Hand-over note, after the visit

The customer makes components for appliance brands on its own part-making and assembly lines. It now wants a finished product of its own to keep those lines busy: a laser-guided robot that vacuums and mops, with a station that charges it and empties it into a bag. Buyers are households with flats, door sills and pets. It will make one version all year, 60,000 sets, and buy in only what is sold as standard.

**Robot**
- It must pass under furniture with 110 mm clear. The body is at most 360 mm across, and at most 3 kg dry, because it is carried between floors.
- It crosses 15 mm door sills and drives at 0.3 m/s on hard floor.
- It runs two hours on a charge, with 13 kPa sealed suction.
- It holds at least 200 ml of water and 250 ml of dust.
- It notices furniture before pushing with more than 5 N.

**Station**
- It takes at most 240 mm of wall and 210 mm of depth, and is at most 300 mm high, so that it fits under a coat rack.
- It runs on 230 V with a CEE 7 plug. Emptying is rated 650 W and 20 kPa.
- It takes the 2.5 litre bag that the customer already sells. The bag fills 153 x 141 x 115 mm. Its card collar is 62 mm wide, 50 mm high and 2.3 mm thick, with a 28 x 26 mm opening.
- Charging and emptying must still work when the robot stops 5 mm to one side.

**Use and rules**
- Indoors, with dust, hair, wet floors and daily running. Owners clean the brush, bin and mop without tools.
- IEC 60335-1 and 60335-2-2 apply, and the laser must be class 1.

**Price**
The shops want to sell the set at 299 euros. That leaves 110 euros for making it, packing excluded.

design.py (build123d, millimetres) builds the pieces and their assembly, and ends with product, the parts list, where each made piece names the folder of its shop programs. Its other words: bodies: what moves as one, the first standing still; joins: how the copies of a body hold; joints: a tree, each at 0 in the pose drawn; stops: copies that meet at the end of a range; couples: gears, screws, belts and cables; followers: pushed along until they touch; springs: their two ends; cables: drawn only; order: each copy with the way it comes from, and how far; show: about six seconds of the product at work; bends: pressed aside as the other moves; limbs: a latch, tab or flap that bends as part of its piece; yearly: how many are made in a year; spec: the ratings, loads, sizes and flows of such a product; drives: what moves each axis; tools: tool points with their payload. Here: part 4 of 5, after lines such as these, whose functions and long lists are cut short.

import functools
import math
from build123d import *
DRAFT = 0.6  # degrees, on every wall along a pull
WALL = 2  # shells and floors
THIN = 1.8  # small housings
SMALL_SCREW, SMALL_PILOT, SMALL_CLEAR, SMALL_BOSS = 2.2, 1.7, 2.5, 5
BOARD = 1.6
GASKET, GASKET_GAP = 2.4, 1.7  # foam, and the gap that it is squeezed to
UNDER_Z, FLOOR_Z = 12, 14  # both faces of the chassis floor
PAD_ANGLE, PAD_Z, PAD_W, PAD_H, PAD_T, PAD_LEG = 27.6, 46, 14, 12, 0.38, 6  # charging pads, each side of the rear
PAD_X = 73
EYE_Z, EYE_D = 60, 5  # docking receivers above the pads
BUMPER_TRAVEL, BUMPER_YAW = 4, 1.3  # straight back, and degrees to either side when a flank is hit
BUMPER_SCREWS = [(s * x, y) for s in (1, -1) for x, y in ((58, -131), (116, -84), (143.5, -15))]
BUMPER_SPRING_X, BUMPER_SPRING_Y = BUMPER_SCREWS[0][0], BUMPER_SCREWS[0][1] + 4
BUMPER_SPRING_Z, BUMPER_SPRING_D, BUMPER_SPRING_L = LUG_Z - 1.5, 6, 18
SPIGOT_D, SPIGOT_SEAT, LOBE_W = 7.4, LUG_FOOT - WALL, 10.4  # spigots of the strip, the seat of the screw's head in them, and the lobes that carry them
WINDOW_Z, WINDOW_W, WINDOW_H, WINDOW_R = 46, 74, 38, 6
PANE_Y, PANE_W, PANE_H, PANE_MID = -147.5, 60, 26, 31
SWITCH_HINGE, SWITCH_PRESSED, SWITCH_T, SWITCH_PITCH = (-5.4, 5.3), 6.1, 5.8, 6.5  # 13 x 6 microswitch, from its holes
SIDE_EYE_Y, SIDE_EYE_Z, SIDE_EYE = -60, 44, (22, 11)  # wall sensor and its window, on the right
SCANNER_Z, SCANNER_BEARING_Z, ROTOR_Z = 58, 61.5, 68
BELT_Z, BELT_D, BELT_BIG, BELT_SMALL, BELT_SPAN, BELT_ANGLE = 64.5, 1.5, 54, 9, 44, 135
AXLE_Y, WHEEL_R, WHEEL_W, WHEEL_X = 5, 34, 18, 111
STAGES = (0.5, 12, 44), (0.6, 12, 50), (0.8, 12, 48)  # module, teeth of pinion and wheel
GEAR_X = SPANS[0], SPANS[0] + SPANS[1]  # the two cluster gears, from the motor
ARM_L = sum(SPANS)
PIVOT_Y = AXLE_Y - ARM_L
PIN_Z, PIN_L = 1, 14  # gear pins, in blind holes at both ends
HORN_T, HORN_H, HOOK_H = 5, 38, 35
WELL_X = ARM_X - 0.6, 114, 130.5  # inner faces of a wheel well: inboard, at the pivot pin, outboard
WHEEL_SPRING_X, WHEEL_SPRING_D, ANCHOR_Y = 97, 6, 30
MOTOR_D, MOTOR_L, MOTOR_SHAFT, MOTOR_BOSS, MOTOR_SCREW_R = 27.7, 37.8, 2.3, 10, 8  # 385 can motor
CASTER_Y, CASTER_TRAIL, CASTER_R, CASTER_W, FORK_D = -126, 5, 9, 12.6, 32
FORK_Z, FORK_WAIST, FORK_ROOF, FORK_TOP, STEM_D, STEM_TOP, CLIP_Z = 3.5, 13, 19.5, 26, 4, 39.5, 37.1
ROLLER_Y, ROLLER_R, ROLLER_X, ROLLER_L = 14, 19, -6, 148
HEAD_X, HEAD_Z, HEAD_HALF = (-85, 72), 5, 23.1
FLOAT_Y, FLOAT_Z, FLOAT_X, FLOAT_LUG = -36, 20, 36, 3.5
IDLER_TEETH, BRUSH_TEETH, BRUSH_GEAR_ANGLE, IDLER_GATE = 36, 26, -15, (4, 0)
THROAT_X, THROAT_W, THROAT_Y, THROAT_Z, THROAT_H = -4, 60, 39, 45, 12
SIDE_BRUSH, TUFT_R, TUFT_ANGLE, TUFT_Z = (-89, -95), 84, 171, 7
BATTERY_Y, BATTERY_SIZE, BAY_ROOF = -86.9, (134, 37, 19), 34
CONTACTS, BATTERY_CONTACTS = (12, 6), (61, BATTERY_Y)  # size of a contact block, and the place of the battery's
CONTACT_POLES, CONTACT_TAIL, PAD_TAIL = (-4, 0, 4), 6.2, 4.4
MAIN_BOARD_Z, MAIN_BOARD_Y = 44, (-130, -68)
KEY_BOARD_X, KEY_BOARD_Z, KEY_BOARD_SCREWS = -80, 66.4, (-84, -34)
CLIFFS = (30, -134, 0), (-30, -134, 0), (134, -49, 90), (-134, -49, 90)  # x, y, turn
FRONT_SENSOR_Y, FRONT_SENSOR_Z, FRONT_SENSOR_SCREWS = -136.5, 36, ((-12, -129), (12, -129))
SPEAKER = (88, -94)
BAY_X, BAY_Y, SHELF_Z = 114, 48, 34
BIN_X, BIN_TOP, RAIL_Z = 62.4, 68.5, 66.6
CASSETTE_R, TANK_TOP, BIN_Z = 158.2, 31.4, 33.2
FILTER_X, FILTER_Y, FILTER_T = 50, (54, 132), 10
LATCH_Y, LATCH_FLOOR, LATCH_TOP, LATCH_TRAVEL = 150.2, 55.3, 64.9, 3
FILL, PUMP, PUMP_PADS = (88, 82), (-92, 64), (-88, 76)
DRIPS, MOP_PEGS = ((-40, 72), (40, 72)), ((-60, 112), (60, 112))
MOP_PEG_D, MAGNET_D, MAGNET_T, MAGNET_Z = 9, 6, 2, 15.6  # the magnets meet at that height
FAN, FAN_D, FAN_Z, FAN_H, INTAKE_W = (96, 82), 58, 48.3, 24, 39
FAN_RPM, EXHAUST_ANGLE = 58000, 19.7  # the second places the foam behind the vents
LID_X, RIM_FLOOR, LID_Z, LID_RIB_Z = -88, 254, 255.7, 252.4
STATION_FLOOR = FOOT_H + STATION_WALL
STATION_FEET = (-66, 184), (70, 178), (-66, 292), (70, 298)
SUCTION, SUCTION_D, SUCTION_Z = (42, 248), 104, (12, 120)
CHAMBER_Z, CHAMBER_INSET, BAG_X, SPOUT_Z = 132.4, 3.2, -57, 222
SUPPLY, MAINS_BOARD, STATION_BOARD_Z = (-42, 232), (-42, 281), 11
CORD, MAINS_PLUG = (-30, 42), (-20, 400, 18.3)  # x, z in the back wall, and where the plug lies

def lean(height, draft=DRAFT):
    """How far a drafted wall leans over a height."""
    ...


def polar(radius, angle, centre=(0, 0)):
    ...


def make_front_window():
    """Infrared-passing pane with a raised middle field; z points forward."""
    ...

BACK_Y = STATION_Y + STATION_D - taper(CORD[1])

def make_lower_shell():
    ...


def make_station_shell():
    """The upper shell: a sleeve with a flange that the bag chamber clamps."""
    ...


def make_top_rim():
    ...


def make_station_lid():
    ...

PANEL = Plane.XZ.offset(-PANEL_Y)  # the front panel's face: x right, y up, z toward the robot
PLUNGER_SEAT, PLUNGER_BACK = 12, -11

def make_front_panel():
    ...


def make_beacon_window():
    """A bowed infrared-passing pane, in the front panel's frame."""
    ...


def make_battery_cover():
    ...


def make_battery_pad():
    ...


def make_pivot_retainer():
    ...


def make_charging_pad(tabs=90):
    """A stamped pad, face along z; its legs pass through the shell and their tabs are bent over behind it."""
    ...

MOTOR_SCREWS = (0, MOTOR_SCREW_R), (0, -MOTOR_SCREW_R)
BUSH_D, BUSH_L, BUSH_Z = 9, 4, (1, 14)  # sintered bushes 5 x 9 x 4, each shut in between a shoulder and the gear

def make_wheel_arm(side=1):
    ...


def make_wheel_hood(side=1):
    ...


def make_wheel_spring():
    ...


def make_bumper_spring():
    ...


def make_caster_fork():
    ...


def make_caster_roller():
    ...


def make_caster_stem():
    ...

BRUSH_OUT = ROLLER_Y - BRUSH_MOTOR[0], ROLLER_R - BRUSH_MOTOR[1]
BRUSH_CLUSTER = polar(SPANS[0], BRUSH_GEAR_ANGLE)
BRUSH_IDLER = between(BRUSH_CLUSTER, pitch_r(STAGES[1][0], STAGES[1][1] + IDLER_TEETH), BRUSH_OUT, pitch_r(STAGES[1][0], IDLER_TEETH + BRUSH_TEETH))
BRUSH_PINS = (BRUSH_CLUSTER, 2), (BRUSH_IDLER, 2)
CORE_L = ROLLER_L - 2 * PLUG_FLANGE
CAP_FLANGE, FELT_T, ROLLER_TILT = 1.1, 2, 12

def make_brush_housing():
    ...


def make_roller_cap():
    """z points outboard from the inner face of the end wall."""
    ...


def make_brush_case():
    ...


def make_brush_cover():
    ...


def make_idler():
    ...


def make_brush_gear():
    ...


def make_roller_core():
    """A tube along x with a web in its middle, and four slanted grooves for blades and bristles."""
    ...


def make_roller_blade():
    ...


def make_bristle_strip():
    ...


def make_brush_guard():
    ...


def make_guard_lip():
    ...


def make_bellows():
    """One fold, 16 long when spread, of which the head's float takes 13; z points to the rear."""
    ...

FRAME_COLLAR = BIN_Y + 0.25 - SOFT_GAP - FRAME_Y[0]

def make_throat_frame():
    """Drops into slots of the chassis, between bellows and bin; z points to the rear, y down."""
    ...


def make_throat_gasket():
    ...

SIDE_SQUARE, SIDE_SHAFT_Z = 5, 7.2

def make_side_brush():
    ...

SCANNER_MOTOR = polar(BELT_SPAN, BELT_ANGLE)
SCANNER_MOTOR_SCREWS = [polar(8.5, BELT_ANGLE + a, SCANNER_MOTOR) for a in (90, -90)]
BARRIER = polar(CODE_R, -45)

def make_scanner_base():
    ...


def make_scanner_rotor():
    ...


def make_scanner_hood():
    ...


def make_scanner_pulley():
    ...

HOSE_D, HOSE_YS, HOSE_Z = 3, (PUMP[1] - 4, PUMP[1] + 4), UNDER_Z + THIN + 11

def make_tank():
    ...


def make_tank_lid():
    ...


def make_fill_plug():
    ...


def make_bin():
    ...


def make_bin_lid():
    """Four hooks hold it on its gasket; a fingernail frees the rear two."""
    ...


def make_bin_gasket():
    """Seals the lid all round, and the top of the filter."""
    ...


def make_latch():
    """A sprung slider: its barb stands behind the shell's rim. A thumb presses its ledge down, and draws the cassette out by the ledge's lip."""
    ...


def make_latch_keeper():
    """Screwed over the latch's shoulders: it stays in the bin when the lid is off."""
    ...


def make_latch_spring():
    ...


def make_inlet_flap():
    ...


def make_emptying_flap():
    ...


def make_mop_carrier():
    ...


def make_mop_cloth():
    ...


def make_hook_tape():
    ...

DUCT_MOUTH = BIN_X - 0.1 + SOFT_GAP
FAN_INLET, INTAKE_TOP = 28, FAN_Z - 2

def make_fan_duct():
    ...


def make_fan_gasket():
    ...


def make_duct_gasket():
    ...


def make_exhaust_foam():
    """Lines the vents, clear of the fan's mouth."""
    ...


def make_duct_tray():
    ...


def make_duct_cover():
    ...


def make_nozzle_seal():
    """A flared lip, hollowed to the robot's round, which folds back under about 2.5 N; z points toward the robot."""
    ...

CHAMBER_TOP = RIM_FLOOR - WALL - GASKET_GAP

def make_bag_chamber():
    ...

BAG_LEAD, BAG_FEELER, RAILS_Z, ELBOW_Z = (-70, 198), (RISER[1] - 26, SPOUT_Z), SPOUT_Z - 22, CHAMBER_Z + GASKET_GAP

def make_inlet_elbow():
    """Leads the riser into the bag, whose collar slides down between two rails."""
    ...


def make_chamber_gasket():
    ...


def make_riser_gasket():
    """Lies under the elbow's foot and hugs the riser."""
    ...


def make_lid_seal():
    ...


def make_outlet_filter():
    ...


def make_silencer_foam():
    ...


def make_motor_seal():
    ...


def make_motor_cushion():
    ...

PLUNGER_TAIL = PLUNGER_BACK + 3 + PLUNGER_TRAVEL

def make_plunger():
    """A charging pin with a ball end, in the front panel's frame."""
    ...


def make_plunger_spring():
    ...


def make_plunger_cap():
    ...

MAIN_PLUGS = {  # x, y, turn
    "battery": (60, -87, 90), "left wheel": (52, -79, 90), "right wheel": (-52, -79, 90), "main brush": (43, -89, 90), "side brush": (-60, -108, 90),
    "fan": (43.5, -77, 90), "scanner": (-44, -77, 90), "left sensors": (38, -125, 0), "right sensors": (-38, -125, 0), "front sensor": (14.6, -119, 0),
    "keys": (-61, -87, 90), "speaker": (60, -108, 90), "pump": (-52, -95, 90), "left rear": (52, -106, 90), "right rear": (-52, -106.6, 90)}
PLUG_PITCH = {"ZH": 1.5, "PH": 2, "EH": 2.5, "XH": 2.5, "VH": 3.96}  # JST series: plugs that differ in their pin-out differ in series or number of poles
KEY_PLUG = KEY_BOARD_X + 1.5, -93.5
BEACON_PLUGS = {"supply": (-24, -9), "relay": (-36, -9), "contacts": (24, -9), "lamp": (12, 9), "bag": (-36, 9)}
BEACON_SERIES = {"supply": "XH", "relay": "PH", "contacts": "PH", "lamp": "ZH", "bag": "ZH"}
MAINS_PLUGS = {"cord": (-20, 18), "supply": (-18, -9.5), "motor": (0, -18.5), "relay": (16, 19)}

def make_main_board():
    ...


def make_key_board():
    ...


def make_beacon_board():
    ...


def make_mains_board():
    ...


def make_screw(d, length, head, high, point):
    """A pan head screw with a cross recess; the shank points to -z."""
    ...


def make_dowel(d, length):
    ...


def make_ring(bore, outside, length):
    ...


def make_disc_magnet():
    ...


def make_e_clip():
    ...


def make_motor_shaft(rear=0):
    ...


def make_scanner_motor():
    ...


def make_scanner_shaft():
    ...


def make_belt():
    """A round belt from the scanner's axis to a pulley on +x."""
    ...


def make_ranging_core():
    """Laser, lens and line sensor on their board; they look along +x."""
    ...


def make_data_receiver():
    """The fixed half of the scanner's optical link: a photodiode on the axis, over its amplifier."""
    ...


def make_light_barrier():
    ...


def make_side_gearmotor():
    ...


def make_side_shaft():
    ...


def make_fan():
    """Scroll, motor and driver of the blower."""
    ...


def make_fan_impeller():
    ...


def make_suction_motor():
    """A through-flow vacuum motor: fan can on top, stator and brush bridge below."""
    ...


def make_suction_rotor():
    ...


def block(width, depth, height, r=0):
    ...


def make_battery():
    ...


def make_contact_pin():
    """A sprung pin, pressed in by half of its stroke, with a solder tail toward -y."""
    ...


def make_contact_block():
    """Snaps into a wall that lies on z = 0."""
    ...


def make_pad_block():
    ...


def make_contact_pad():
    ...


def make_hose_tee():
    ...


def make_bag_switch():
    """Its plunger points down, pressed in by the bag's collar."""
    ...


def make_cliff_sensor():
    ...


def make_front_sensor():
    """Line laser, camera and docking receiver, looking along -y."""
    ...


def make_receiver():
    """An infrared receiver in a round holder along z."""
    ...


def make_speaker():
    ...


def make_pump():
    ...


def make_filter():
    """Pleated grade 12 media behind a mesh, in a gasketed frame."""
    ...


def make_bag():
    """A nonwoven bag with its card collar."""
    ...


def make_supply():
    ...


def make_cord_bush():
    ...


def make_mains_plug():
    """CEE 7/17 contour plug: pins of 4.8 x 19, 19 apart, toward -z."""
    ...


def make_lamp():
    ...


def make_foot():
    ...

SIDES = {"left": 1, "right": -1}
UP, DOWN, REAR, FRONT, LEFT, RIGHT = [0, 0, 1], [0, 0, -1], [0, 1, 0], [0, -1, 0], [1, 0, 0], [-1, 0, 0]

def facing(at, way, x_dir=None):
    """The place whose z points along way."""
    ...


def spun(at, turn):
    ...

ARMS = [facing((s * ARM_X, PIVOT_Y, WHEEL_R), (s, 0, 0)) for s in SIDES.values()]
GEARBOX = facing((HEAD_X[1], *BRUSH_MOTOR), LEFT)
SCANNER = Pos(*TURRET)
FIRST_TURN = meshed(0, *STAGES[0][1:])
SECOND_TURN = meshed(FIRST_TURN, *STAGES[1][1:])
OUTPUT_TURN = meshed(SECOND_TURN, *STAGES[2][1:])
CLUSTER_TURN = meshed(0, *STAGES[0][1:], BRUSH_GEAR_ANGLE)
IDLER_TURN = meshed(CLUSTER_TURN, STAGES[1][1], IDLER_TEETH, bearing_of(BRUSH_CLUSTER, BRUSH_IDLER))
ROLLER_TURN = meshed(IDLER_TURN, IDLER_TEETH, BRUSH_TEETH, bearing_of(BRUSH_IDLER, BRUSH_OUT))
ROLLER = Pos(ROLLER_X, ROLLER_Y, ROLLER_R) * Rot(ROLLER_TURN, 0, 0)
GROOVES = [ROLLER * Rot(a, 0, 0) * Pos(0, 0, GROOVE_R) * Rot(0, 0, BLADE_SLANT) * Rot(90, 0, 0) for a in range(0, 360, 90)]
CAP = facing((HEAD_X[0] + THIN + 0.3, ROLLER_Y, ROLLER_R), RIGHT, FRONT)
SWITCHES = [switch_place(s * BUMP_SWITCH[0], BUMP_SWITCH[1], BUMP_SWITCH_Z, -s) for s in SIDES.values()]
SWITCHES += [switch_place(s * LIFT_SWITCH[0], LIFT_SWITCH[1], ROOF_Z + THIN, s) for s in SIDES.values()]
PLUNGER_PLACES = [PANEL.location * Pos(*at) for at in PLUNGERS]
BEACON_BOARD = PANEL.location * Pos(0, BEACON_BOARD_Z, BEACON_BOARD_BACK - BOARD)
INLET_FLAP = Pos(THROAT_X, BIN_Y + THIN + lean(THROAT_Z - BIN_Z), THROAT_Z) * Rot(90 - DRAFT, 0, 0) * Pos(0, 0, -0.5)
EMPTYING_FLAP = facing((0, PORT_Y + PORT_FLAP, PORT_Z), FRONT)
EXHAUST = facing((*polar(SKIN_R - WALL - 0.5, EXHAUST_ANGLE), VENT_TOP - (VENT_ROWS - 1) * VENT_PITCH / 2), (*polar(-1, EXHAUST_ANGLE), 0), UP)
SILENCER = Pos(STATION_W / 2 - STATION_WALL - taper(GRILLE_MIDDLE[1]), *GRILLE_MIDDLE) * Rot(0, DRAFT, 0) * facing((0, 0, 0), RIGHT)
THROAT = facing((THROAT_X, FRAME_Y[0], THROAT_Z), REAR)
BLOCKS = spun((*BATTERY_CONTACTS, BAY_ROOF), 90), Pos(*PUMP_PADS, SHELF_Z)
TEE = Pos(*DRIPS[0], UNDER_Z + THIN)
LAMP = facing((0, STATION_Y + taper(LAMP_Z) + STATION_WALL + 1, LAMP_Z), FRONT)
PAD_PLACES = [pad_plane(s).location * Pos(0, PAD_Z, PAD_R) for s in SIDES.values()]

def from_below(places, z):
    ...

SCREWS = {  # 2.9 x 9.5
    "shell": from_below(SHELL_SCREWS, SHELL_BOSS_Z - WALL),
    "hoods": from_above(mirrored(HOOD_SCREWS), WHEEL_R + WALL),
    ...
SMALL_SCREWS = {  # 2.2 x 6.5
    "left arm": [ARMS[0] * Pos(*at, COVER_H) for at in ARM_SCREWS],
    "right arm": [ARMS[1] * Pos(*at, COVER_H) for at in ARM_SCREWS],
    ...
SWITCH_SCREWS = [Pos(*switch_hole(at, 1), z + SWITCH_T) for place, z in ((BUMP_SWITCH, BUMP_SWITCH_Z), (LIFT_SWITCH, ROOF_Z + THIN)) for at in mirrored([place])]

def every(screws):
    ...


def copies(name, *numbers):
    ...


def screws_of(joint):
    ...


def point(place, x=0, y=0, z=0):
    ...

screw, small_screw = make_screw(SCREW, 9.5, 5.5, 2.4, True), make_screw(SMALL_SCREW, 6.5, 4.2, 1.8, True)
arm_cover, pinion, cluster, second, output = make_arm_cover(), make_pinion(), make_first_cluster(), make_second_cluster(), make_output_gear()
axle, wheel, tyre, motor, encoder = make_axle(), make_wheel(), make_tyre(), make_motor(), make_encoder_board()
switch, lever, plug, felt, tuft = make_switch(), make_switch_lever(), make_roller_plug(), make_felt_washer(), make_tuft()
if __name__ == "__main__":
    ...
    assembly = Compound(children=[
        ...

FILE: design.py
        facing((0, PANE_Y, WINDOW_Z), FRONT) * make_front_window(),  # Front window-1
        *[facing((x, BUMPER_SPRING_Y, BUMPER_SPRING_Z), REAR) * make_bumper_spring() for x in (BUMPER_SPRING_X, -BUMPER_SPRING_X)],  # Bumper spring
        *[place * make_screw(SMALL_SCREW, 9.5, 4.2, 1.8, True) for place in from_below(BUMPER_SCREWS, SPIGOT_SEAT)],  # Strip screw
        *[place * switch for place in SWITCHES],  # Switch
        *[place * lever for place in SWITCHES],  # Switch lever
        *[place * make_screw(2, 10, 3.8, 1.66, True) for place in SWITCH_SCREWS],  # Switch screw
        *[place * make_charging_pad() for place in PAD_PLACES],  # Charging pad
        *[facing((x, 132, EYE_Z), REAR) * make_receiver() for x in (PAD_X, -PAD_X)],  # Docking receiver
        Pos(0, BATTERY_Y, FLOOR_Z) * make_battery(),  # Battery-1
        Pos(0, BATTERY_Y, BAY_ROOF - 1.5) * make_battery_pad(),  # Battery pad-1
        make_battery_cover(),  # Battery cover-1
        Pos(0, 0, MAIN_BOARD_Z) * make_main_board(),  # Main board-1
        Pos(0, 0, KEY_BOARD_Z) * make_key_board(),  # Key board-1
        *[spun((x, y, FLOOR_Z), turn) * make_cliff_sensor() for x, y, turn in CLIFFS],  # Cliff sensor
        Pos(0, FRONT_SENSOR_Y, FRONT_SENSOR_Z) * make_front_sensor(),  # Front sensor-1
        Pos(lean(SIDE_EYE_Z - WHEEL_R) - WELL_X[1] - WALL, SIDE_EYE_Y, SIDE_EYE_Z) * Rot(0, DRAFT, 0) * facing((0, 0, 0), RIGHT) * block(16, 9, 8, 1),  # Wall sensor-1
        Pos(*SPEAKER, FLOOR_Z) * make_speaker(),  # Speaker-1
        ARMS[0] * make_wheel_arm(1),  # Left arm-1
        ARMS[1] * make_wheel_arm(-1),  # Right arm-1
        make_wheel_hood(1),  # Left hood-1
        make_wheel_hood(-1),  # Right hood-1
        *[arm * arm_cover for arm in ARMS],  # Arm cover
        *[arm * motor for arm in ARMS],  # Wheel motor
        *[arm * make_motor_shaft(8) for arm in ARMS],  # Wheel motor shaft
        *[arm * encoder for arm in ARMS],  # Encoder board
        *[arm * Pos(0, 0, -MOTOR_L - 7.6) * make_ring(MOTOR_SHAFT, 13, 2.6) for arm in ARMS],  # Encoder magnet
        *[case * Pos(*at, WALL) * make_screw(2.5, 5, 5, 2.1, False) for case in (*ARMS, GEARBOX) for at in MOTOR_SCREWS],  # Motor screw
        *[case * pinion for case in (*ARMS, GEARBOX)],  # Pinion
        *[arm * spun((GEAR_X[0], 0), FIRST_TURN) * cluster for arm in ARMS],  # First cluster
        *[arm * spun((GEAR_X[1], 0), SECOND_TURN) * second for arm in ARMS],  # Second cluster
        *[arm * spun((ARM_L, 0), OUTPUT_TURN) * output for arm in ARMS],  # Output gear
        *[arm * Pos(GEAR_X[0], 0, PIN_Z) * make_dowel(2, PIN_L) for arm in ARMS],  # Gear pin
        *[arm * Pos(GEAR_X[1], 0, PIN_Z) * make_dowel(3, PIN_L) for arm in ARMS],  # Thick gear pin
        *[arm * Pos(ARM_L, 0, z) * make_ring(5, BUSH_D, BUSH_L) for arm in ARMS for z in BUSH_Z],  # Axle bush
        *[arm * Pos(ARM_L, 0) * axle for arm in ARMS],  # Axle
        *[arm * Pos(ARM_L, 0) * wheel for arm in ARMS],  # Wheel
        *[arm * Pos(ARM_L, 0) * tyre for arm in ARMS],  # Tyre
        *[facing((s * WHEEL_SPRING_X, PIVOT_Y + HORN_T / 2, WHEEL_R + HOOK_H), REAR) * make_wheel_spring() for s in SIDES.values()],  # Wheel spring
        Pos(0, CASTER_Y) * make_caster_fork(),  # Caster fork-1
        facing((0, CASTER_Y + CASTER_TRAIL, CASTER_R), LEFT) * make_caster_roller(),  # Caster roller-1
        facing((-12, CASTER_Y + CASTER_TRAIL, CASTER_R), LEFT) * make_dowel(2, 24),  # Caster axle-1
        Pos(0, CASTER_Y) * make_caster_stem(),  # Caster stem-1
        spun((0, CASTER_Y, CLIP_Z), -90) * make_e_clip(),  # Caster clip-1
        make_brush_housing(),  # Brush housing-1
        GEARBOX * make_brush_case(),  # Brush gear case-1
        GEARBOX * make_brush_cover(),  # Brush gear cover-1
        GEARBOX * motor,  # Brush motor-1
        GEARBOX * make_motor_shaft(),  # Brush motor shaft-1
        GEARBOX * spun(BRUSH_CLUSTER, CLUSTER_TURN) * cluster,  # First cluster-3
        GEARBOX * spun(BRUSH_IDLER, IDLER_TURN) * make_idler(),  # Idler-1
        GEARBOX * spun(BRUSH_OUT, ROLLER_TURN) * make_brush_gear(),  # Brush gear-1
        *[GEARBOX * Pos(*at, PIN_Z) * make_dowel(2, PIN_L) for at, _ in BRUSH_PINS],  # Gear pin
        ROLLER * make_roller_core(),  # Roller core-1
        *[ROLLER * facing((s * CORE_L / 2, 0, 0), (s, 0, 0)) * plug for s in SIDES.values()],  # Roller plug
        *[place * make_roller_blade() for place in GROOVES[::2]],  # Roller blade
        *[place * make_bristle_strip() for place in GROOVES[1::2]],  # Bristle strip
        CAP * Pos(0, 0, -15.6) * make_dowel(3, 18),  # Roller pin-1
        CAP * make_roller_cap(),  # Roller cap-1
        CAP * Pos(0, 0, -CAP_FLANGE) * make_ring(3.04, 6, 4),  # Roller bush-1
        *[ROLLER * facing((s * ROLLER_L / 2, 0, 0), (s, 0, 0)) * felt for s in SIDES.values()],  # Felt washer
        make_brush_guard(),  # Brush guard-1
        facing((ROLLER_X, ROLLER_Y + 15, HEAD_Z - 2.3), FRONT) * make_guard_lip(),  # Guard lip-1
        facing((THROAT_X, THROAT_Y, THROAT_Z), REAR) * make_bellows(),  # Bellows-1
        THROAT * make_throat_frame(),  # Throat frame-1
        THROAT * Pos(0, 0, FRAME_COLLAR) * make_throat_gasket(),  # Throat gasket-1
        facing((-40, FLOAT_Y, FLOAT_Z), LEFT) * make_dowel(3, 80),  # Float pin-1
        Pos(0, 0, FLOAT_Z + 1.6) * make_pivot_retainer(),  # Pivot retainer-1
        Pos(*SIDE_BRUSH) * make_side_gearmotor(),  # Side gearmotor-1
        spun(SIDE_BRUSH, TUFT_ANGLE) * make_side_shaft(),  # Side gearmotor shaft-1
        spun(SIDE_BRUSH, TUFT_ANGLE) * make_side_brush(),  # Side brush-1
        *[spun(SIDE_BRUSH, TUFT_ANGLE + a) * tuft for a in (0, 120, 240)],  # Tuft
        *[place * make_screw(2, 5, 4, 1.6, False) for place in from_below([SIDE_BRUSH], SIDE_SHAFT_Z - 1.6) + [SCANNER * Pos(*at, SCANNER_Z + WALL) for at in SCANNER_MOTOR_SCREWS]],  # Machine screw
        SCANNER * make_scanner_base(),  # Scanner base-1
        SCANNER * Pos(0, 0, SCANNER_BEARING_Z) * make_ring(17, 19.9, 5),  # Scanner bearing inner-1
        SCANNER * Pos(0, 0, SCANNER_BEARING_Z) * make_ring(20.1, 26, 5),  # Scanner bearing outer-1
        SCANNER * Rot(0, 0, 90) * make_scanner_rotor(),  # Scanner rotor-1
        SCANNER * Rot(0, 0, 90) * make_scanner_hood(),  # Scanner hood-1
        SCANNER * Rot(0, 0, 90) * make_ranging_core(),  # Ranging core-1
        SCANNER * Pos(0, 0, SCANNER_BEARING_Z + 4.8) * make_ring(8, 16.6, 1.2),  # Power coil-1
        SCANNER * Pos(0, 0, ROTOR_Z + WALL - 1.2) * make_ring(8, 16.6, 1.2),  # Power coil-2
        SCANNER * make_data_receiver(),  # Data receiver-1
        SCANNER * spun(BARRIER, -45) * make_light_barrier(),  # Light barrier-1
        SCANNER * spun((*SCANNER_MOTOR, SCANNER_Z), BELT_ANGLE) * make_scanner_motor(),  # Scanner motor-1
        SCANNER * Pos(*SCANNER_MOTOR, SCANNER_Z) * make_scanner_shaft(),  # Scanner motor shaft-1
        SCANNER * Pos(*SCANNER_MOTOR) * make_scanner_pulley(),  # Scanner pulley-1
        SCANNER * spun((0, 0, BELT_Z), BELT_ANGLE) * make_belt(),  # Scanner belt-1
        make_fan_duct(),  # Fan duct-1
        Pos(*FAN, INTAKE_TOP) * make_fan_gasket(),  # Fan gasket-1
        facing((DUCT_MOUTH, FAN[1], SHELF_Z + WALL), RIGHT, FRONT) * make_duct_gasket(),  # Duct gasket-1
        Pos(*FAN) * make_fan(),  # Fan-1
        Pos(*FAN) * make_fan_impeller(),  # Fan impeller-1
        EXHAUST * make_exhaust_foam(),  # Exhaust foam-1
        *[place * make_contact_block() for place in BLOCKS],  # Contact block
        *[place * Pos(x, 0) * make_contact_pin() for place in BLOCKS for x in CONTACT_POLES],  # Contact pin
        make_tank(),  # Tank-1
        make_tank_lid(),  # Tank lid-1
        Pos(*FILL, BIN_Z) * make_fill_plug(),  # Fill plug-1
        Pos(*PUMP, UNDER_Z + THIN + 3) * make_pump(),  # Pump-1
        Pos(*PUMP_PADS, BIN_Z) * make_pad_block(),  # Pump pads-1
        *[Pos(PUMP_PADS[0] + x, PUMP_PADS[1], BIN_Z) * make_contact_pad() for x in CONTACT_POLES],  # Contact pad
        TEE * make_hose_tee(),  # Hose tee-1
        make_bin(),  # Bin-1
        make_bin_lid(),  # Bin lid-1
        Pos(0, 0, BIN_TOP - GASKET) * make_bin_gasket(),  # Bin gasket-1
        Pos(FILTER_X, sum(FILTER_Y) / 2, BIN_Z) * make_filter(),  # Filter-1
        make_latch(),  # Latch-1
        make_latch_keeper(),  # Latch keeper-1
        Pos(0, LATCH_Y, LATCH_FLOOR) * make_latch_spring(),  # Latch spring-1
        INLET_FLAP * make_inlet_flap(),  # Inlet flap-1
        EMPTYING_FLAP * make_emptying_flap(),  # Emptying flap-1
        make_mop_carrier(),  # Mop carrier-1
        *[Pos(*at, z) * make_disc_magnet() for z in (MAGNET_Z, MAGNET_Z - MAGNET_T) for at in MOP_PEGS],  # Magnet
        *[Pos(0, y) * make_hook_tape() for y in (92, 130)],  # Hook tape
        make_mop_cloth(),  # Mop cloth-1
        make_lower_shell(),  # Lower shell-1
        make_station_shell(),  # Station shell-1
        make_top_rim(),  # Top rim-1
        make_station_lid(),  # Station lid-1
        PANEL.location * make_front_panel(),  # Front panel-1
        PANEL.location * make_beacon_window(),  # Beacon window-1
        BEACON_BOARD * make_beacon_board(),  # Beacon board-1
        LAMP * make_lamp(),  # Lamp-1
        PANEL.location * make_nozzle_seal(),  # Nozzle seal-1
        *[place * make_plunger() for place in PLUNGER_PLACES],  # Plunger
        *[place * Pos(0, 0, PLUNGER_BACK + 3) * make_plunger_spring() for place in PLUNGER_PLACES],  # Plunger spring
        *[place * make_plunger_cap() for place in PLUNGER_PLACES],  # Plunger cap
        make_duct_tray(),  # Duct tray-1
        make_duct_cover(),  # Duct cover-1
        Pos(*SUCTION, STATION_FLOOR) * make_motor_cushion(),  # Motor cushion-1
        Pos(*SUCTION) * make_suction_motor(),  # Suction motor-1
        Pos(*SUCTION) * make_suction_rotor(),  # Suction rotor-1
        Pos(*SUCTION, SUCTION_Z[1]) * make_motor_seal(),  # Motor seal-1
        SILENCER * make_silencer_foam(),  # Silencer foam-1
        Pos(*SUPPLY, STATION_BOARD_Z) * make_supply(),  # Power supply-1
        Pos(*MAINS_BOARD, STATION_BOARD_Z) * make_mains_board(),  # Mains board-1
        facing((CORD[0], BACK_Y + 0.05, CORD[1]), REAR) * make_cord_bush(),  # Cord bush-1
        facing(MAINS_PLUG, RIGHT) * make_mains_plug(),  # Mains plug-1
        make_bag_chamber(),  # Bag chamber-1
        make_inlet_elbow(),  # Inlet elbow-1
        Pos(*SUCTION, CHAMBER_Z) * make_outlet_filter(),  # Outlet filter-1
        Pos(0, 0, CHAMBER_TOP) * make_chamber_gasket(),  # Chamber gasket-1
        Pos(0, 0, CHAMBER_Z) * make_riser_gasket(),  # Riser gasket-1
        Pos(0, 0, RIM_FLOOR) * make_lid_seal(),  # Lid seal-1
        make_bag(),  # Bag-1
        Pos(BAG_X - 4.8 + lean(22), *BAG_FEELER) * Rot(0, DRAFT, 0) * facing((0, 0, 0), RIGHT) * make_bag_switch(),  # Bag switch-1
        *[Pos(*at) * make_foot() for at in STATION_FEET],  # Foot
        *[place * screw for place in every(SCREWS)],  # Screw
        *[place * small_screw for place in every(SMALL_SCREWS)],  # Small screw
    ])


# Cables and hoses
#
# Rails of the robot
#   VM, 14.4 V from the battery by a 6.3 A fuse and a power switch, which the power key closes and the controller holds: 1.6 A mean, 6 A peak; under 0.1 mA when off.
#   A BQ24650 charges the battery from the 19 V pads, at 0.59 A up to 16.76 V, with or without the controller.
#   5 V, 3 A from a TPS5430, fed by VM or the pads: scanner, pump and amplifier.
#   3.3 V, 0.8 A from an AMS1117: controller, navigation processor with radio, gyro, encoders, sensors and keys.
# Loads, their drivers, and the main board's plug at which each cable ends
#   The 12 V motors get 12 V as the mean of their pulses.
#   Wheel motors, 1.5 A peak: a DRV8870 each, which also brakes. Their encoders and lift switches: inputs. "left wheel", "right wheel".
#   Main brush 2 A, side brush 0.4 A, pump 0.2 A: an AO3400A each, with a freewheel diode. "main brush", "side brush", "pump".
#   Fan, 2.4 A: its own driver, with speed command and speed signal. "fan".
#   Scanner: an AO3400A for its motor, 5 V for its coil, inputs for its data and its light barrier. "scanner".
#   Cliff sensors, wall sensor and bump switches: inputs. "left sensors", "right sensors". Front sensor: serial. "front sensor".
#   Charging pads and docking receivers: "left rear", "right rear". Speaker: PAM8302. "speaker". Keys and their lamps: "keys".
#   There is no stop button: either key, or either lift switch, makes the controller cut all drives.
# Rails of the station
#   230 V by a 5 A fuse on the mains board: the suction motor (2.8 A, by a 16 A relay rated for 1 hp) and the power supply.
#   19 V, 0.8 A from the power supply to the beacon board: plungers (1 A fuse, and an AO3400A that closes only on a docked robot), relay coil and beams; from it 5 V for controller, lamp and bag switch.
# The leads that leave the robot's upper shell and the station's top have service loops: they are plugged in while these are held 70 above their seats.

RED, DARK, PALE, CLEAR_HOSE = "red plastic", "black plastic", "white plastic", "clear"
PLUG_H, MAINS_PLUG_H = 6, 11


def cable(d, finish, start, leaves, via, end, arrives=DOWN, on="robot", first=None, last=None):
    """A lead by the points via, which lie on one body; first and last name the bodies of its ends, if they are others."""
    points = [Vector(*at) for at in (start, *via, end)]
    steps = [(b - a).normalized() for a, b in zip(points, points[1:])]
    ways = [Vector(*leaves), *(a + b for a, b in zip(steps, steps[1:])), Vector(*arrives)]
    bodies = [first or on, *[on] * len(via), last or on]
    return {"d": d, "finish": finish, "through": [[body, [round(v, 2) for v in at], [round(v, 3) for v in way.normalized()]] for body, at, way in zip(bodies, points, ways)]}


def pair(d, terminals, leaves, via, pins, arrives=DOWN, finishes=(RED, DARK), **bodies):
    """Two leads side by side, from two terminals to two pins of a plug: red and black for power, pale for signals."""
    starts, ends = ([Vector(*at) for at in places] for places in (terminals, pins))
    middle = cable(d, RED, (starts[0] + starts[1]) / 2, leaves, via, (ends[0] + ends[1]) / 2, arrives, **bodies)["through"]
    across, places = starts[0] - starts[1], []
    for _, at, way in middle[1:-1]:
        across = (across - Vector(way) * across.dot(Vector(way))).normalized()
        places.append([Vector(at) + across * side * d / 2 for side in (1, -1)])
    return [{"d": d, "finish": finish, "through": [[body, [round(v, 2) for v in at[k]], way] for (body, _, way), at in zip(middle, (starts, *places, ends))]} for k, finish in enumerate(finishes)]


def poles(place, x, y, z):
    """Two terminals, at x and -x."""
    return point(place, x, y, z), point(place, -x, y, z)


def main_plug(name, along=0, high=PLUG_H):
    x, y, turn = MAIN_PLUGS[name]
    return *polar(along, turn, (x, y)), MAIN_BOARD_Z + BOARD + high


def main_pins(name, first=-1, pitch=2, high=PLUG_H):
    return main_plug(name, first, high), main_plug(name, first + pitch, high)


def beacon_plug(name, along=0):
    x, y = BEACON_PLUGS[name]
    return point(BEACON_BOARD, x + along, y, -PLUG_H)


def beacon_pins(name, count=2):
    """The first two poles of a plug: plus or signal, then return."""
    return [beacon_plug(name, (k - (count - 1) / 2) * PLUG_PITCH[BEACON_SERIES[name]]) for k in (0, 1)]


def mains_plug(name, high=MAINS_PLUG_H):
    return MAINS_BOARD[0] + MAINS_PLUGS[name][0], MAINS_BOARD[1] + MAINS_PLUGS[name][1], STATION_BOARD_Z + BOARD + high


def mains_pins(name):
    return poles(Pos(*mains_plug(name)), 3.96, 0, 0)


def tails(k):
    """The three solder tails of a contact block."""
    return [point(BLOCKS[k], x, -CONTACTS[1] / 2, CONTACT_TAIL) for x in CONTACT_POLES]


def cliff(k):
    return *CLIFFS[k][:2], FLOOR_Z + 13


def terminals(k):
    """Common and normally open pin of a microswitch."""
    return [point(SWITCHES[k], x, -4.5, SWITCH_T / 2) for x in (-5.08, 0)]


NIPPLES = [(PUMP[0] + 20.5, y, HOSE_Z) for y in HOSE_YS]
OUTLET = *DRIPS[1], UNDER_Z + THIN + 3
CABLES = [
    *pair(1.6, tails(0)[::2], LEFT, [(75, -87, 44), (79, -87, 56), (69, -87, 66)], main_pins("battery", -3.96, 7.92, MAINS_PLUG_H)),  # battery
    cable(0.9, PALE, tails(0)[1], LEFT, [(71, -87, 43), (75, -87, 55), (67, -87, 63)], main_plug("battery", 0, MAINS_PLUG_H)),  # its thermistor
    cable(1.6, PALE, point(ARMS[0], 3, 9.4, -MOTOR_L - 7.6), RIGHT, [(38, -46, 48), (40, -44, 59), (51, -49, 66), (53, -72, 62)], main_plug("left wheel"), first="left arm"),  # left encoder and wheel motor
    *pair(1.2, poles(ARMS[0] * Pos(-3, 0), 1, 9.4, -MOTOR_L - 7.6), RIGHT, [(42, -56, 48), (44, -55, 58), (50, -71, 67), (50, -83, 61)], main_pins("left wheel", -7), first="left arm"),
    cable(1.6, PALE, point(ARMS[1], 3, 9.4, -MOTOR_L - 7.6), LEFT, [(-38, -49, 34), (-44, -50, 50), (-53, -60, 61), (-52, -76, 60)], main_plug("right wheel"), first="right arm"),  # right encoder and wheel motor
    *pair(1.2, poles(ARMS[1] * Pos(-3, 0), 1, 9.4, -MOTOR_L - 7.6), LEFT, [(-40, -56, 33), (-45, -58, 50), (-50, -68, 63), (-52, -82, 61)], main_pins("right wheel", -7), first="right arm"),
    *pair(0.9, terminals(2), [0, 1, 2], [(109, -26, 71), (115, -39, 66), (108, -64, 64), (66, -70, 60)], main_pins("left wheel", 5)),  # left lift switch
    *pair(0.9, terminals(3), [0, 1, 2], [(-115, -26, 71), (-115, -39, 66), (-108, -64, 63), (-66, -70, 58)], main_pins("right wheel", 5)),  # right lift switch
    *pair(1.3, poles(GEARBOX, MOTOR_D / 3, 0, -MOTOR_L - 3), RIGHT, [(11, -27, 49), (16, -47, 45), (33, -76, 59), (39, -86, 63)], main_pins("main brush"), first="brush float"),  # main brush motor
    *pair(1, poles(Pos(*SIDE_BRUSH), 8, 0, 49), UP, [(-83, -102, 63), (-66, -107, 61)], main_pins("side brush")),  # side brush motor
    *pair(1.4, poles(Pos(FAN[0] - 12, FAN[1]), 1, -5, FAN_Z + FAN_H - 1.2), FRONT, [(80, 48, 72), (78, 2, 69), (65, -48, 71), (50, -73, 63)], main_pins("fan", -3.75, 2.5)),  # fan
    *pair(0.9, poles(spun((FAN[0] - 14.5, FAN[1]), 90), -1, 0, FAN_Z + FAN_H - 1.2), RIGHT, [(75, 75, 71), (77, 48, 65), (77, 2, 66), (64, -46, 67), (52, -67, 62)], main_pins("fan", 1.25, 2.5), finishes=(PALE, PALE)),  # its speed command and speed signal
    *pair(0.9, poles(SCANNER * spun(SCANNER_MOTOR, BELT_ANGLE), 8.1, 0, SCANNER_Z - 14.8), DOWN, [(-24, -35, 32), (-6, -40, 27), (0, -52, 27), (-14, -58, 30), (-28, -58, 43), (-32, -74, 57), (-40, -81, 61)], main_pins("scanner", -3.75, 1.5)),  # scanner motor
    cable(1.4, PALE, point(SCANNER, -4.6, 0, SCANNER_BEARING_Z + 4.8), DOWN, [(-4, -60, 52), (8, -48, 42), (20, -52, 33), (8, -61, 35), (-16, -64, 47), (-26, -78, 56), (-37, -79, 64)], main_plug("scanner", -0.75)),  # scanner coil
    cable(1.2, PALE, point(SCANNER, 0, 9, SCANNER_Z - 1), DOWN, [(4, -48, 48), (12, -39, 36), (28, -44, 28), (24, -59, 35), (-12, -67, 51), (-25, -83, 56), (-37, -82, 66)], main_plug("scanner", 2.25)),  # scanner data
    cable(1.2, PALE, point(SCANNER, *BARRIER, SCANNER_Z - 1), DOWN, [(16, -70, 51), (20, -56, 52), (8, -40, 55), (-12, -50, 52), (-26, -68, 54), (-35, -70, 60), (-42, -72, 61)], main_plug("scanner", 3.75)),  # light barrier
    cable(1.4, PALE, cliff(0), UP, [(31, -140, 44), (32, -136, 61)], main_plug("left sensors", -1)),  # cliff sensors
    cable(1.4, PALE, cliff(1), UP, [(-29, -138, 46), (-34, -133, 60)], main_plug("right sensors", -2)),
    cable(1.4, PALE, cliff(2), UP, [(128, -64, 45), (108, -91, 53), (75, -113, 61), (46, -126, 60)], main_plug("left sensors", 1)),
    cable(1.4, PALE, cliff(3), UP, [(-130, -58, 35), (-122, -76, 37), (-110, -87, 54), (-75, -113, 60), (-49, -125, 61)], main_plug("right sensors")),
    *pair(0.9, terminals(0), [0, 1, 3], [(48, -116, 36), (58, -124, 44), (50, -128, 57)], main_pins("left sensors", 3)),  # bump switches
    *pair(0.9, terminals(1), [0, 1, 3], [(-46, -115, 36), (-56, -126, 43), (-54, -128, 62)], main_pins("right sensors", 2)),
    *pair(1.2, poles(Pos(14, FRONT_SENSOR_Y), -1, 0, FRONT_SENSOR_Z + 20), UP, [(14, -132, 64), (13, -122, 62)], main_pins("front sensor", -2.25, 1.5)),  # front sensor
    *pair(0.9, poles(Pos(18, FRONT_SENSOR_Y), -1, 0, FRONT_SENSOR_Z + 20), UP, [(18, -132, 64), (16, -122, 62)], main_pins("front sensor", 0.75, 1.5), finishes=(PALE, PALE)),  # its serial line
    cable(1.4, PALE, (-WELL_X[1] - 6, SIDE_EYE_Y - 8, SIDE_EYE_Z), FRONT, [(-110, -89, 46), (-80, -107, 52), (-51, -117, 59)], main_plug("right sensors", 6)),  # wall sensor
    cable(1.8, PALE, (KEY_PLUG[0] + 6.3, KEY_PLUG[1], KEY_BOARD_Z - 2.4), LEFT, [(-46, -103, 66), (-24, -114, 63), (-15, -104, 61), (-30, -94, 63), (-54, -88, 65)], main_plug("keys")),  # key board
    *pair(0.9, poles(Pos(*SPEAKER), 4, 0, FLOOR_Z + 5), UP, [(82, -101, 45), (68, -108, 59)], main_pins("speaker", -0.75, 1.5)),  # speaker
    *pair(1, tails(1)[::-2], [0, -2, 1], [(-86, 58, 48), (-78, 1, 57), (-73, -60, 60), (-61, -93, 61)], main_pins("pump", -2)),  # pump contacts

    cable(0.9, PALE, tails(1)[1], [0, -2, 1], [(-88, 55, 43), (-83, -1, 52), (-74, -59, 55), (-59, -91, 58)], main_plug("pump", 2)),  # tank sensing
    cable(1.2, RED, point(PAD_PLACES[0], 0, PAD_H / 2 + 1.5, -WALL - 0.7), [-1, -2, 0], [(69, 122, 62), (69, 96, 71), (69, 34, 71), (34, 8, 67), (66, -30, 70), (58, -98, 65)], main_plug("left rear", -3)),  # charging pads
    cable(1.2, DARK, point(PAD_PLACES[1], 0, PAD_H / 2 + 1.5, -WALL - 0.7), [1, -2, 0], [(-72, 116, 56), (-72, 36, 60), (-36, 4, 62), (-66, -32, 62), (-57, -100, 63)], main_plug("right rear", -3.75)),
    cable(1.4, PALE, (PAD_X, 132, EYE_Z), FRONT, [(71, 117, 68), (72, 96, 72), (72, 32, 71), (38, 8, 68), (62, -30, 69), (55, -95, 67)], main_plug("left rear", 1)),  # docking receivers
    cable(1.4, PALE, (-PAD_X, 132, EYE_Z), FRONT, [(-74, 100, 60), (-74, 34, 63), (-39, 4, 65), (-66, -32, 65), (-55, -96, 66)], main_plug("right rear", 1.25)),
    *pair(0.9, poles(Pos(PUMP[0] - 14, PUMP[1]), 1.5, 7.7, UNDER_Z + 9), REAR, [(-99, 78, 18), (-93, 77, 21)], poles(Pos(*PUMP_PADS), 4, 0, BIN_Z - PAD_TAIL), UP, on="cassette"),  # pump
    cable(0.6, PALE, (*PUMP_PADS, BIN_Z - PAD_TAIL), DOWN, [(-86, 80, 16)], (PUMP_PADS[0] + 4, PUMP_PADS[1], BIN_Z - PAD_TAIL), UP, on="cassette"),  # link with a resistor in its sleeve, which tells that the tank is in
    cable(HOSE_D, CLEAR_HOSE, NIPPLES[0], LEFT, [(-61, 60, 25), (-40, 59, 22)], (-20, 58, UNDER_Z + THIN + HOSE_D / 2), LEFT, on="cassette"),  # hose from the tank's floor
    cable(HOSE_D, CLEAR_HOSE, NIPPLES[1], LEFT, [(-64, 68, 25)], point(TEE, -6, 0, 6), LEFT, on="cassette"),  # hoses to the tee on one outlet, and on to the other
    cable(HOSE_D, CLEAR_HOSE, point(TEE, 6, 0, 6), LEFT, [(12, 71, 27), (30, 72, 29), (38, 72, 23)], OUTLET, on="cassette"),
    cable(3.6, DARK, (MAINS_PLUG[0] - 50, *MAINS_PLUG[1:]), RIGHT, [(-101, 376, 7), (-54, 354, 33), (-34, 332, 41), (-30, 303, 42), (-30, 267, 42), (-60, 269, 57), (-69, 290, 46)], mains_plug("cord"), on="station"),  # mains cord
    *pair(1.6, poles(spun(SUPPLY, 90), 4, 31, STATION_BOARD_Z + 10), UP, [(-70, 240, 28), (-66, 258, 31), (-62, 263, 47), (-60, 272, 48)], mains_pins("supply"), on="station"),  # mains to the power supply
    *pair(2, poles(spun(SUCTION, 90), 4, 44, SUCTION_Z[0] + 26), RIGHT, [(-20, 251, 44), (-37, 260, 46)], mains_pins("motor"), on="station"),  # suction motor
    *pair(1.2, poles(spun(SUPPLY, 90), -1.25, -31, STATION_BOARD_Z + 10), UP, [(-15, 226, 56), (-22, 207, 74)], beacon_pins("supply"), FRONT, on="station"),  # 19 V
    *pair(1, poles(spun(mains_plug("relay", PLUG_H), 90), -1, 0, 0), UP, [(-20, 270, 54), (-32, 215, 74)], beacon_pins("relay"), FRONT, on="station"),  # relay coil
    cable(1.4, RED, point(PLUNGER_PLACES[0], z=PLUNGER_TAIL), REAR, [(75, 183, 46), (66, 197, 58), (34, 201, 73)], beacon_pins("contacts", 3)[0], FRONT, on="station", first="left plunger"),  # plungers
    cable(1.4, DARK, point(PLUNGER_PLACES[1], z=PLUNGER_TAIL), REAR, [(-75, 183, 46), (-60, 196, 63), (10, 202, 68)], beacon_pins("contacts", 3)[1], FRONT, on="station", first="right plunger"),
    *pair(0.9, poles(LAMP, -1.25, 0, -4), REAR, [(3, 187, 115), (9, 198, 102)], beacon_pins("lamp"), FRONT, on="station"),  # lamp
    *pair(0.9, poles(spun((BAG_X - 6.6, BAG_FEELER[0]), 90), -1, 0, SPOUT_Z - 10), DOWN, [(-72, 200, 171), (-70, 198, 136), (-69, 198, 125), (-66, 200, 84), (-54, 208, 70), (-46, 216, 86), (-44, 214, 110), (-38, 202, 102)], beacon_pins("bag", 3), FRONT, on="station"),  # bag switch
]


# The product

SATIN, GLOSS, BLACK, GREY, WHITE = "#1c1c1d plastic", "glossy black plastic", "black plastic", "dark grey plastic", "white plastic"
MADE = {  # material and finish: pieces
    ("ABS", SATIN): "Upper shell, Top plate, Turret guard, Bumper, Bumper strip, Station shell",
    ("ABS", GLOSS): "Turret disc, Top rim, Station lid",
    ("ABS V0", SATIN): "Lower shell",
    ("ABS V0", GLOSS): "Front panel",
    ("ABS V0", GREY): "Bag chamber",
    ("ABS", BLACK): "Chassis, Battery cover, Left hood, Right hood, Wheel, Brush housing, Brush guard, Roller core, Roller plug, Throat frame, Latch keeper, Scanner base, Scanner rotor, Scanner hood, Fan duct, Mop carrier",
    ("ABS", GREY): "Left arm, Right arm, Arm cover, Duct tray, Duct cover, Inlet elbow, Plunger cap",
    ("ABS", "smoke grey plastic"): "Tank, Tank lid, Bin, Bin lid",
    ("PC", GLOSS): "Key pad, Front window",
    ("PC", "#3a0d12 plastic"): "Beacon window",
    ("acetal (POM)", WHITE): "Pinion, Second cluster, Idler, Scanner pulley",
    ("acetal (POM)", BLACK): "Caster fork, Roller cap, Pivot retainer, Latch, Brush gear case, Brush gear cover",
    ("PA6", WHITE): "First cluster, Output gear, Brush gear",
    ("PA6", BLACK): "Caster roller",
    ("TPU", "black rubber"): "Tyre, Side brush",
    ("rubber EPDM", "black rubber"): "Bellows, Nozzle seal, Motor seal, Motor cushion, Guard lip, Inlet flap, Emptying flap",
    ("rubber EPDM", "#c8502a rubber"): "Roller blade",
    ("silicone", "grey rubber"): "Fill plug",
    ("foam", "dark grey foam"): "Battery pad, Throat gasket, Bin gasket, Fan gasket, Duct gasket, Exhaust foam, Silencer foam, Outlet filter, Chamber gasket, Riser gasket, Lid seal",
    ("felt", "grey felt"): "Felt washer",
    ("fabric", "grey fabric"): "Mop cloth",
    ("cold-heading steel C10C", "nickel"): "Axle, Caster stem",
    ("brass C260", "nickel"): "Plunger",
    ("stainless steel 304", "stainless steel"): "Charging pad, Latch spring",
    ("spring steel", "steel"): "Wheel spring, Bumper spring, Plunger spring",
    ("FR4", "green circuit board"): "Main board, Key board, Beacon board, Mains board",
}


def bought(name, material, finish, grams, **more):
    return {"bought": name, "material": material, "finish": finish, "grams": grams, **more}


def tapped(d, pitch, places, z, depth):
    return [{"male": False, "d": d, "pitch": pitch, "from": [*at, z], "to": [*at, z + depth]} for at in places]


WHEEL_MOTOR = "brushed DC motor 385, 12 V, 9500 rpm, knurled shaft, with 8-pole Hall encoder"
BRUSH_DRIVE = "brushed DC motor 385, 12 V, 9500 rpm, knurled shaft, with suppression capacitors"
SCANNER_DRIVE = "flat brushed DC motor 24.4 x 12.3, 5 V, 4200 rpm, knurled shaft"
SIDE_DRIVE = "side brush gear motor 12 V, 50:1, 180 rpm, square output"
BLOWER = f"brushless blower motor 14.4 V 35 W, {FAN_RPM} rpm, 13 kPa sealed, with centrifugal impeller, driver and speed output"
VACUUM_MOTOR = "through-flow vacuum motor 230 V 650 W with centrifugal impeller and thermal cut-out"
MICROSWITCH = "lever microswitch 12.8 x 6.5 x 5.8, 1 A, solder pins"
SPRING_CONTACTS, FLAT_CONTACTS = "snap-in spring contact block, 3 poles, 7 A", "contact pad block, 3 poles"
BOUGHT = {
    "Screw": {"bought": "TAPPING 2.9x9.5"}, "Small screw": {"bought": "TAPPING 2.2x6.5"}, "Strip screw": {"bought": "TAPPING 2.2x9.5"},
    "Motor screw": {"bought": "ISO7045 M2.5x5"}, "Machine screw": {"bought": "ISO7045 M2x5"},  # both come with a locking patch
    "Switch screw": {"bought": "TAPPING 2x10"}, "Caster clip": {"bought": "DIN6799 3.2"}, "Magnet": {"bought": "MAGNET 6x2"},
    "Gear pin": {"bought": "ISO2338 2x14"}, "Thick gear pin": {"bought": "ISO2338 3x14"}, "Float pin": {"bought": "ISO2338 3x80"},
    "Roller pin": bought("half-length grooved pin ISO 8745, 3 x 18", "steel", "steel", 1), "Caster axle": bought("steel pin 2 x 24, knurled for 5 at one end", "steel", "steel", 0.59),
    "Scanner bearing inner": {"bought": "BEARING 6803"}, "Scanner bearing outer": {"bought": "BEARING 6803"},
    "Lamp": {"bought": "LED 3", "finish": "#5a64ff plastic"},
    "Axle bush": bought("sintered bronze bush 5 x 9 x 4", "sintered bronze", "bronze", 1.15),
    "Roller bush": bought("sintered bronze bush 3 x 6 x 4", "sintered bronze", "bronze", 0.56),
    "Wheel motor": bought(WHEEL_MOTOR, "steel", "zinc steel", 75, threads=tapped(2.5, 0.45, MOTOR_SCREWS, 0, -3.5)),
    "Wheel motor shaft": bought(WHEEL_MOTOR, "steel", "steel", 1.9),
    "Encoder board": bought(WHEEL_MOTOR, "circuit board", "green circuit board", 2),
    "Encoder magnet": bought(WHEEL_MOTOR, "ferrite", "dark grey", 1.3),
    "Brush motor": bought(BRUSH_DRIVE, "steel", "zinc steel", 75, threads=tapped(2.5, 0.45, MOTOR_SCREWS, 0, -3.5)),
    "Brush motor shaft": bought(BRUSH_DRIVE, "steel", "steel", 1.6),
    "Scanner motor": bought(SCANNER_DRIVE, "steel", "zinc steel", 21.6, threads=tapped(2, 0.4, [(0, -8.5), (0, 8.5)], 0, -3.5)),
    "Scanner motor shaft": bought(SCANNER_DRIVE, "steel", "steel", 0.5),
    "Side gearmotor": bought(SIDE_DRIVE, "steel", GREY, 42),
    "Side gearmotor shaft": bought(SIDE_DRIVE, "brass", "brass", 4, threads=tapped(2, 0.4, [(0, 0)], SIDE_SHAFT_Z, 6)),
    "Fan": bought(BLOWER, "pbt", WHITE, 95), "Fan impeller": bought(BLOWER, "pbt", BLACK, 18),
    "Suction motor": bought(VACUUM_MOTOR, "steel", "zinc steel", 620), "Suction rotor": bought(VACUUM_MOTOR, "steel", "aluminium", 290),
    "Switch": bought(MICROSWITCH, "pbt", BLACK, 0.52), "Switch lever": bought(MICROSWITCH, "stainless steel 301", "stainless steel", 0.1),
    "Scanner belt": bought("round drive belt 1.5 mm, endless, 175 long", "rubber", "black rubber", 0.4, flexible=True),
    "Ranging core": bought("laser triangulation ranging module, class 1, with optical data link", "circuit board", BLACK, 16),
    "Data receiver": bought("infrared data receiver module 5 V, photodiode with amplifier", "circuit board", "green circuit board", 0.6),
    "Power coil": bought("wireless power coil 16.6 mm with its rectifier or driver", "copper", "copper", 1),
    "Light barrier": bought("slotted light barrier, 3 mm gap", "pbt", BLACK, 0.4),
    "Battery": bought("lithium-ion battery pack 14.4 V 3200 mAh, four 18650 cells with protection board, thermistor and contact pads", "cells in a sleeve", "#1f6fd0 plastic", 205),
    "Cliff sensor": bought("reflective infrared cliff sensor module 3.3 V", "PC", GLOSS, 2),
    "Front sensor": bought("line laser obstacle sensor module, class 1, 3.3 V", "PC", BLACK, 12),
    "Wall sensor": bought("infrared wall distance sensor module 3.3 V", "PC", GLOSS, 2),
    "Docking receiver": bought("infrared receiver 38 kHz in a 5 mm holder", "PC", GLOSS, 0.4),
    "Speaker": bought("mylar loudspeaker, 28 mm, 8 ohm, 1 W", "zinc steel", "zinc steel", 5.5),
    "Pump": bought("micro diaphragm water pump 5 V 1 W", "pbt", WHITE, 16),
    "Hose tee": bought("barbed hose tee 2.4 mm", "PP", WHITE, 0.1),
    "Contact block": bought(SPRING_CONTACTS, "pbt", BLACK, 0.45), "Contact pin": bought(SPRING_CONTACTS, "brass", "brass", 0.13),
    "Pump pads": bought(FLAT_CONTACTS, "pbt", BLACK, 0.12), "Contact pad": bought(FLAT_CONTACTS, "brass", "brass", 0.24),
    "Filter": bought("pleated air filter, grade 12, with mesh prefilter and foam edges, 78 x 34 x 10", "paper", "white", 9),
    "Bag": bought("nonwoven dust bag 2.5 l with card collar and sealing ring", "fabric", "white fabric", 32),
    "Bag switch": bought("plunger detector switch, 0.1 A", "pbt", BLACK, 1),
    "Tuft": bought("tuft of nylon bristles", "PA6", BLACK, 0.5, flexible=True),
    "Bristle strip": bought("nylon strip brush 144 x 10", "PA6", GREY, 2, flexible=True),
    "Hook tape": bought("self-adhesive hook tape 16 mm", "fabric", "black fabric", 0.7),
    "Power supply": bought("open frame power supply 230 V to 19 V, 0.8 A, 15 W, current limited", "circuit board", "green circuit board", 45),
    "Cord bush": bought("snap-in cord grip and bushing for flat mains cord, double-D hole 11.1", "pa6", BLACK, 1.4),
    "Mains plug": bought("mains plug CEE 7/17, 16 A, moulded on 1.2 m of flat cord 2 x 0.75 mm2", "pvc", BLACK, 75),
    "Foot": bought("self-adhesive rubber foot 12 x 1.5", "rubber", "black rubber", 0.2),
}
PIECES = {name: {"folder": name.lower().replace(" ", "_"), "material": material, "finish": finish} for (material, finish), names in MADE.items() for name in names.split(", ")}
PIECES["Charging pad"]["set"] = True
PIECES.update(BOUGHT)


def one(names):
    """The first copy of each piece named."""
    return [f"{name}-1" for name in names.split(", ")]


def put(names, way=None, travel=40, **more):
    return {"put": one(names) if isinstance(names, str) and names[0] != "@" else [names] if isinstance(names, str) else names, **({"from": way, "travel": travel} if way else {}), **more}


def group(name, *steps):
    return {"group": name, "steps": list(steps)}


def hinge(name, on, at, axis, **more):
    return {"name": name, "type": "hinge", "on": on, "moves": name, "at": list(at), "axis": axis, **more}


def slide(name, on, at, axis, travel, **more):
    return {"name": name, "type": "slide", "on": on, "moves": name, "at": list(at), "axis": axis, "range": [0, travel], **more}


def geared(follows, drive, ratio, between):
    return {"follows": follows, "drive": drive, "ratio": ratio, "between": between}


RATIOS = [b / a for _, a, b in STAGES]
WHEEL_RATIO, BRUSH_RATIO = math.prod(RATIOS), RATIOS[0] * BRUSH_TEETH / STAGES[1][1]
MOTOR_RATED, MOTOR_PEAK, STAGE_YIELD = 0.008, 0.016, 0.9  # N m at best efficiency and at the drivers' 1.5 A limit
UNDOCKED = 260
BUMPER_SWUNG = round(BUMPER_SCREWS[1][0] * math.radians(BUMPER_YAW), 2)

BODIES = {
    "station": one("Lower shell"),
    "robot": one("Chassis, Upper shell, Top plate, Key pad, Turret guard, Turret disc, Battery, Battery pad, Battery cover, Main board, Key board, Front sensor, Wall sensor, Speaker, "
                 "Left hood, Right hood, Float pin, Pivot retainer, Side gearmotor, Scanner base, Scanner bearing inner, Power coil, Data receiver, Light barrier, Scanner motor, Scanner belt, "
                 "Throat frame, Throat gasket, Bellows, Fan duct, Fan gasket, Duct gasket, Fan, Exhaust foam")  # the bellows' neck sits in the brush housing and moves with it
    + [c for name in ("Switch", "Switch screw", "Cliff sensor") for c in copies(name, 1, 2, 3, 4)] + copies("Machine screw", 2, 3) + copies("Contact pin", *range(1, 7))
    + [c for name in ("Contact block", "Charging pad", "Docking receiver", "Bumper spring", "Wheel spring") for c in copies(name, 1, 2)]
    + [c for joint in ("shell", "hoods", "retainer", "battery cover", "main board", "scanner", "fan", "side gearmotor", "front sensor", "key board") for c in screws_of(joint)],
    "bumper": one("Bumper, Bumper strip, Front window") + copies("Strip screw", *range(1, 7)),
    "caster swivel": one("Caster fork, Caster axle, Caster stem, Caster clip"),
    "caster roller": one("Caster roller"),
    "brush float": one("Brush housing, Brush gear case, Brush gear cover, Brush motor, Roller cap, Roller bush, Brush guard, Guard lip")
    + copies("Gear pin", 3, 4) + copies("Motor screw", 5, 6) + screws_of("brush cover") + screws_of("brush case"),
    "brush rotor": ["Brush motor shaft-1", "Pinion-3"],
    "brush cluster": ["First cluster-3"],
    "brush idler": one("Idler"),
    "main brush": one("Brush gear, Roller core, Roller pin") + [c for name in ("Roller plug", "Roller blade", "Bristle strip", "Felt washer") for c in copies(name, 1, 2)],
    "side brush": one("Side brush, Side gearmotor shaft, Machine screw") + copies("Tuft", 1, 2, 3),
    "scanner": one("Scanner rotor, Scanner hood, Ranging core, Scanner bearing outer") + ["Power coil-2"] + screws_of("scanner hood"),
    "scanner rotor": one("Scanner motor shaft, Scanner pulley"),
    "fan": one("Fan impeller"),
    "cassette": one("Tank, Tank lid, Fill plug, Pump, Pump pads, Hose tee, Bin, Bin lid, Bin gasket, Filter, Latch spring, Latch keeper, Inlet flap, Emptying flap, Mop carrier, Mop cloth")
    + screws_of("latch keeper") + copies("Hook tape", 1, 2) + copies("Magnet", 1, 2, 3, 4) + copies("Contact pad", 1, 2, 3),
    "latch": one("Latch"),
    "suction": one("Suction rotor"),
    "lid": one("Station lid"),
    "bag": one("Bag"),
}
JOINS = [[*one(names), how] for how, joined in {
    "press": ["Caster stem, Caster fork", "Caster axle, Caster fork", "Roller bush, Roller cap", "Scanner pulley, Scanner motor shaft", "Hose tee, Tank",
              "Fill plug, Tank lid", "Motor seal, Suction motor", "Motor cushion, Suction motor", "Motor cushion, Lower shell", "Outlet filter, Bag chamber"],
    "glue": ["Turret disc, Turret guard", "Front window, Bumper", "Battery pad, Chassis", "Wall sensor, Right hood", "Speaker, Chassis", "Guard lip, Brush guard", "Bellows, Throat frame",
             "Throat gasket, Throat frame", "Scanner bearing inner, Scanner base", "Scanner bearing outer, Scanner rotor", "Light barrier, Scanner base", "Data receiver, Scanner base", "Ranging core, Scanner rotor",
             "Power coil, Scanner base", "Fan duct, Chassis", "Fan gasket, Fan duct", "Duct gasket, Fan duct", "Exhaust foam, Upper shell", "Pump, Tank", "Pump pads, Tank lid",
             "Inlet flap, Bin", "Emptying flap, Bin", "Bin gasket, Bin lid", "Beacon window, Front panel", "Nozzle seal, Front panel", "Silencer foam, Lower shell",
             "Chamber gasket, Bag chamber", "Lid seal, Top rim", "Riser gasket, Bag chamber", "Lamp, Lower shell", "Bag switch, Inlet elbow"],
    "weld": ["Tank lid, Tank", "Bin, Tank lid", "Duct cover, Duct tray", "Top rim, Station shell"],  # ultrasonic
    "snap": ["Top plate, Upper shell", "Bin lid, Bin", "Brush guard, Brush housing", "Cord bush, Lower shell"],
}.items() for names in joined]
JOINS += [["Pinion-3", "Brush motor shaft-1", "press"], ["Roller pin-1", "Roller plug-2", "press"], ["Power coil-2", "Ranging core-1", "solder"]]
JOINS += [[f"Magnet-{k}", f"Magnet-{k + 2}", "magnet"] for k in (1, 2)]
JOINS += [[copy, host, how] for names, host, how in (
    (copies("Cliff sensor", 1, 2, 3, 4) + copies("Contact block", 1, 2), "Chassis-1", "snap"),
    (copies("Charging pad", 1, 2), "Upper shell-1", "stake"),  # their tabs are bent over
    (copies("Docking receiver", 1, 2), "Upper shell-1", "glue"),
    (copies("Roller plug", 1, 2), "Roller core-1", "weld"),
    (copies("Roller blade", 1, 2) + copies("Bristle strip", 1, 2), "Roller core-1", "glue"),
    (copies("Tuft", 1, 2, 3), "Side brush-1", "overmould"),
    (copies("Contact pin", 1, 2, 3), "Contact block-1", "press"),  # the contact blocks are sold with their barbed pins and pads pressed in
    (copies("Contact pin", 4, 5, 6), "Contact block-2", "press"),
    (copies("Contact pad", 1, 2, 3), "Pump pads-1", "press"),
    (copies("Magnet", 1, 2), "Tank-1", "glue"),
    (copies("Magnet", 3, 4) + copies("Hook tape", 1, 2), "Mop carrier-1", "glue"),
    (copies("Hook tape", 1, 2), "Mop cloth-1", "sew"),  # hook and loop: the cloth peels off for washing
    (copies("Plunger cap", 1, 2), "Front panel-1", "weld"),
    (copies("Foot", 1, 2, 3, 4), "Lower shell-1", "glue")) for copy in names]
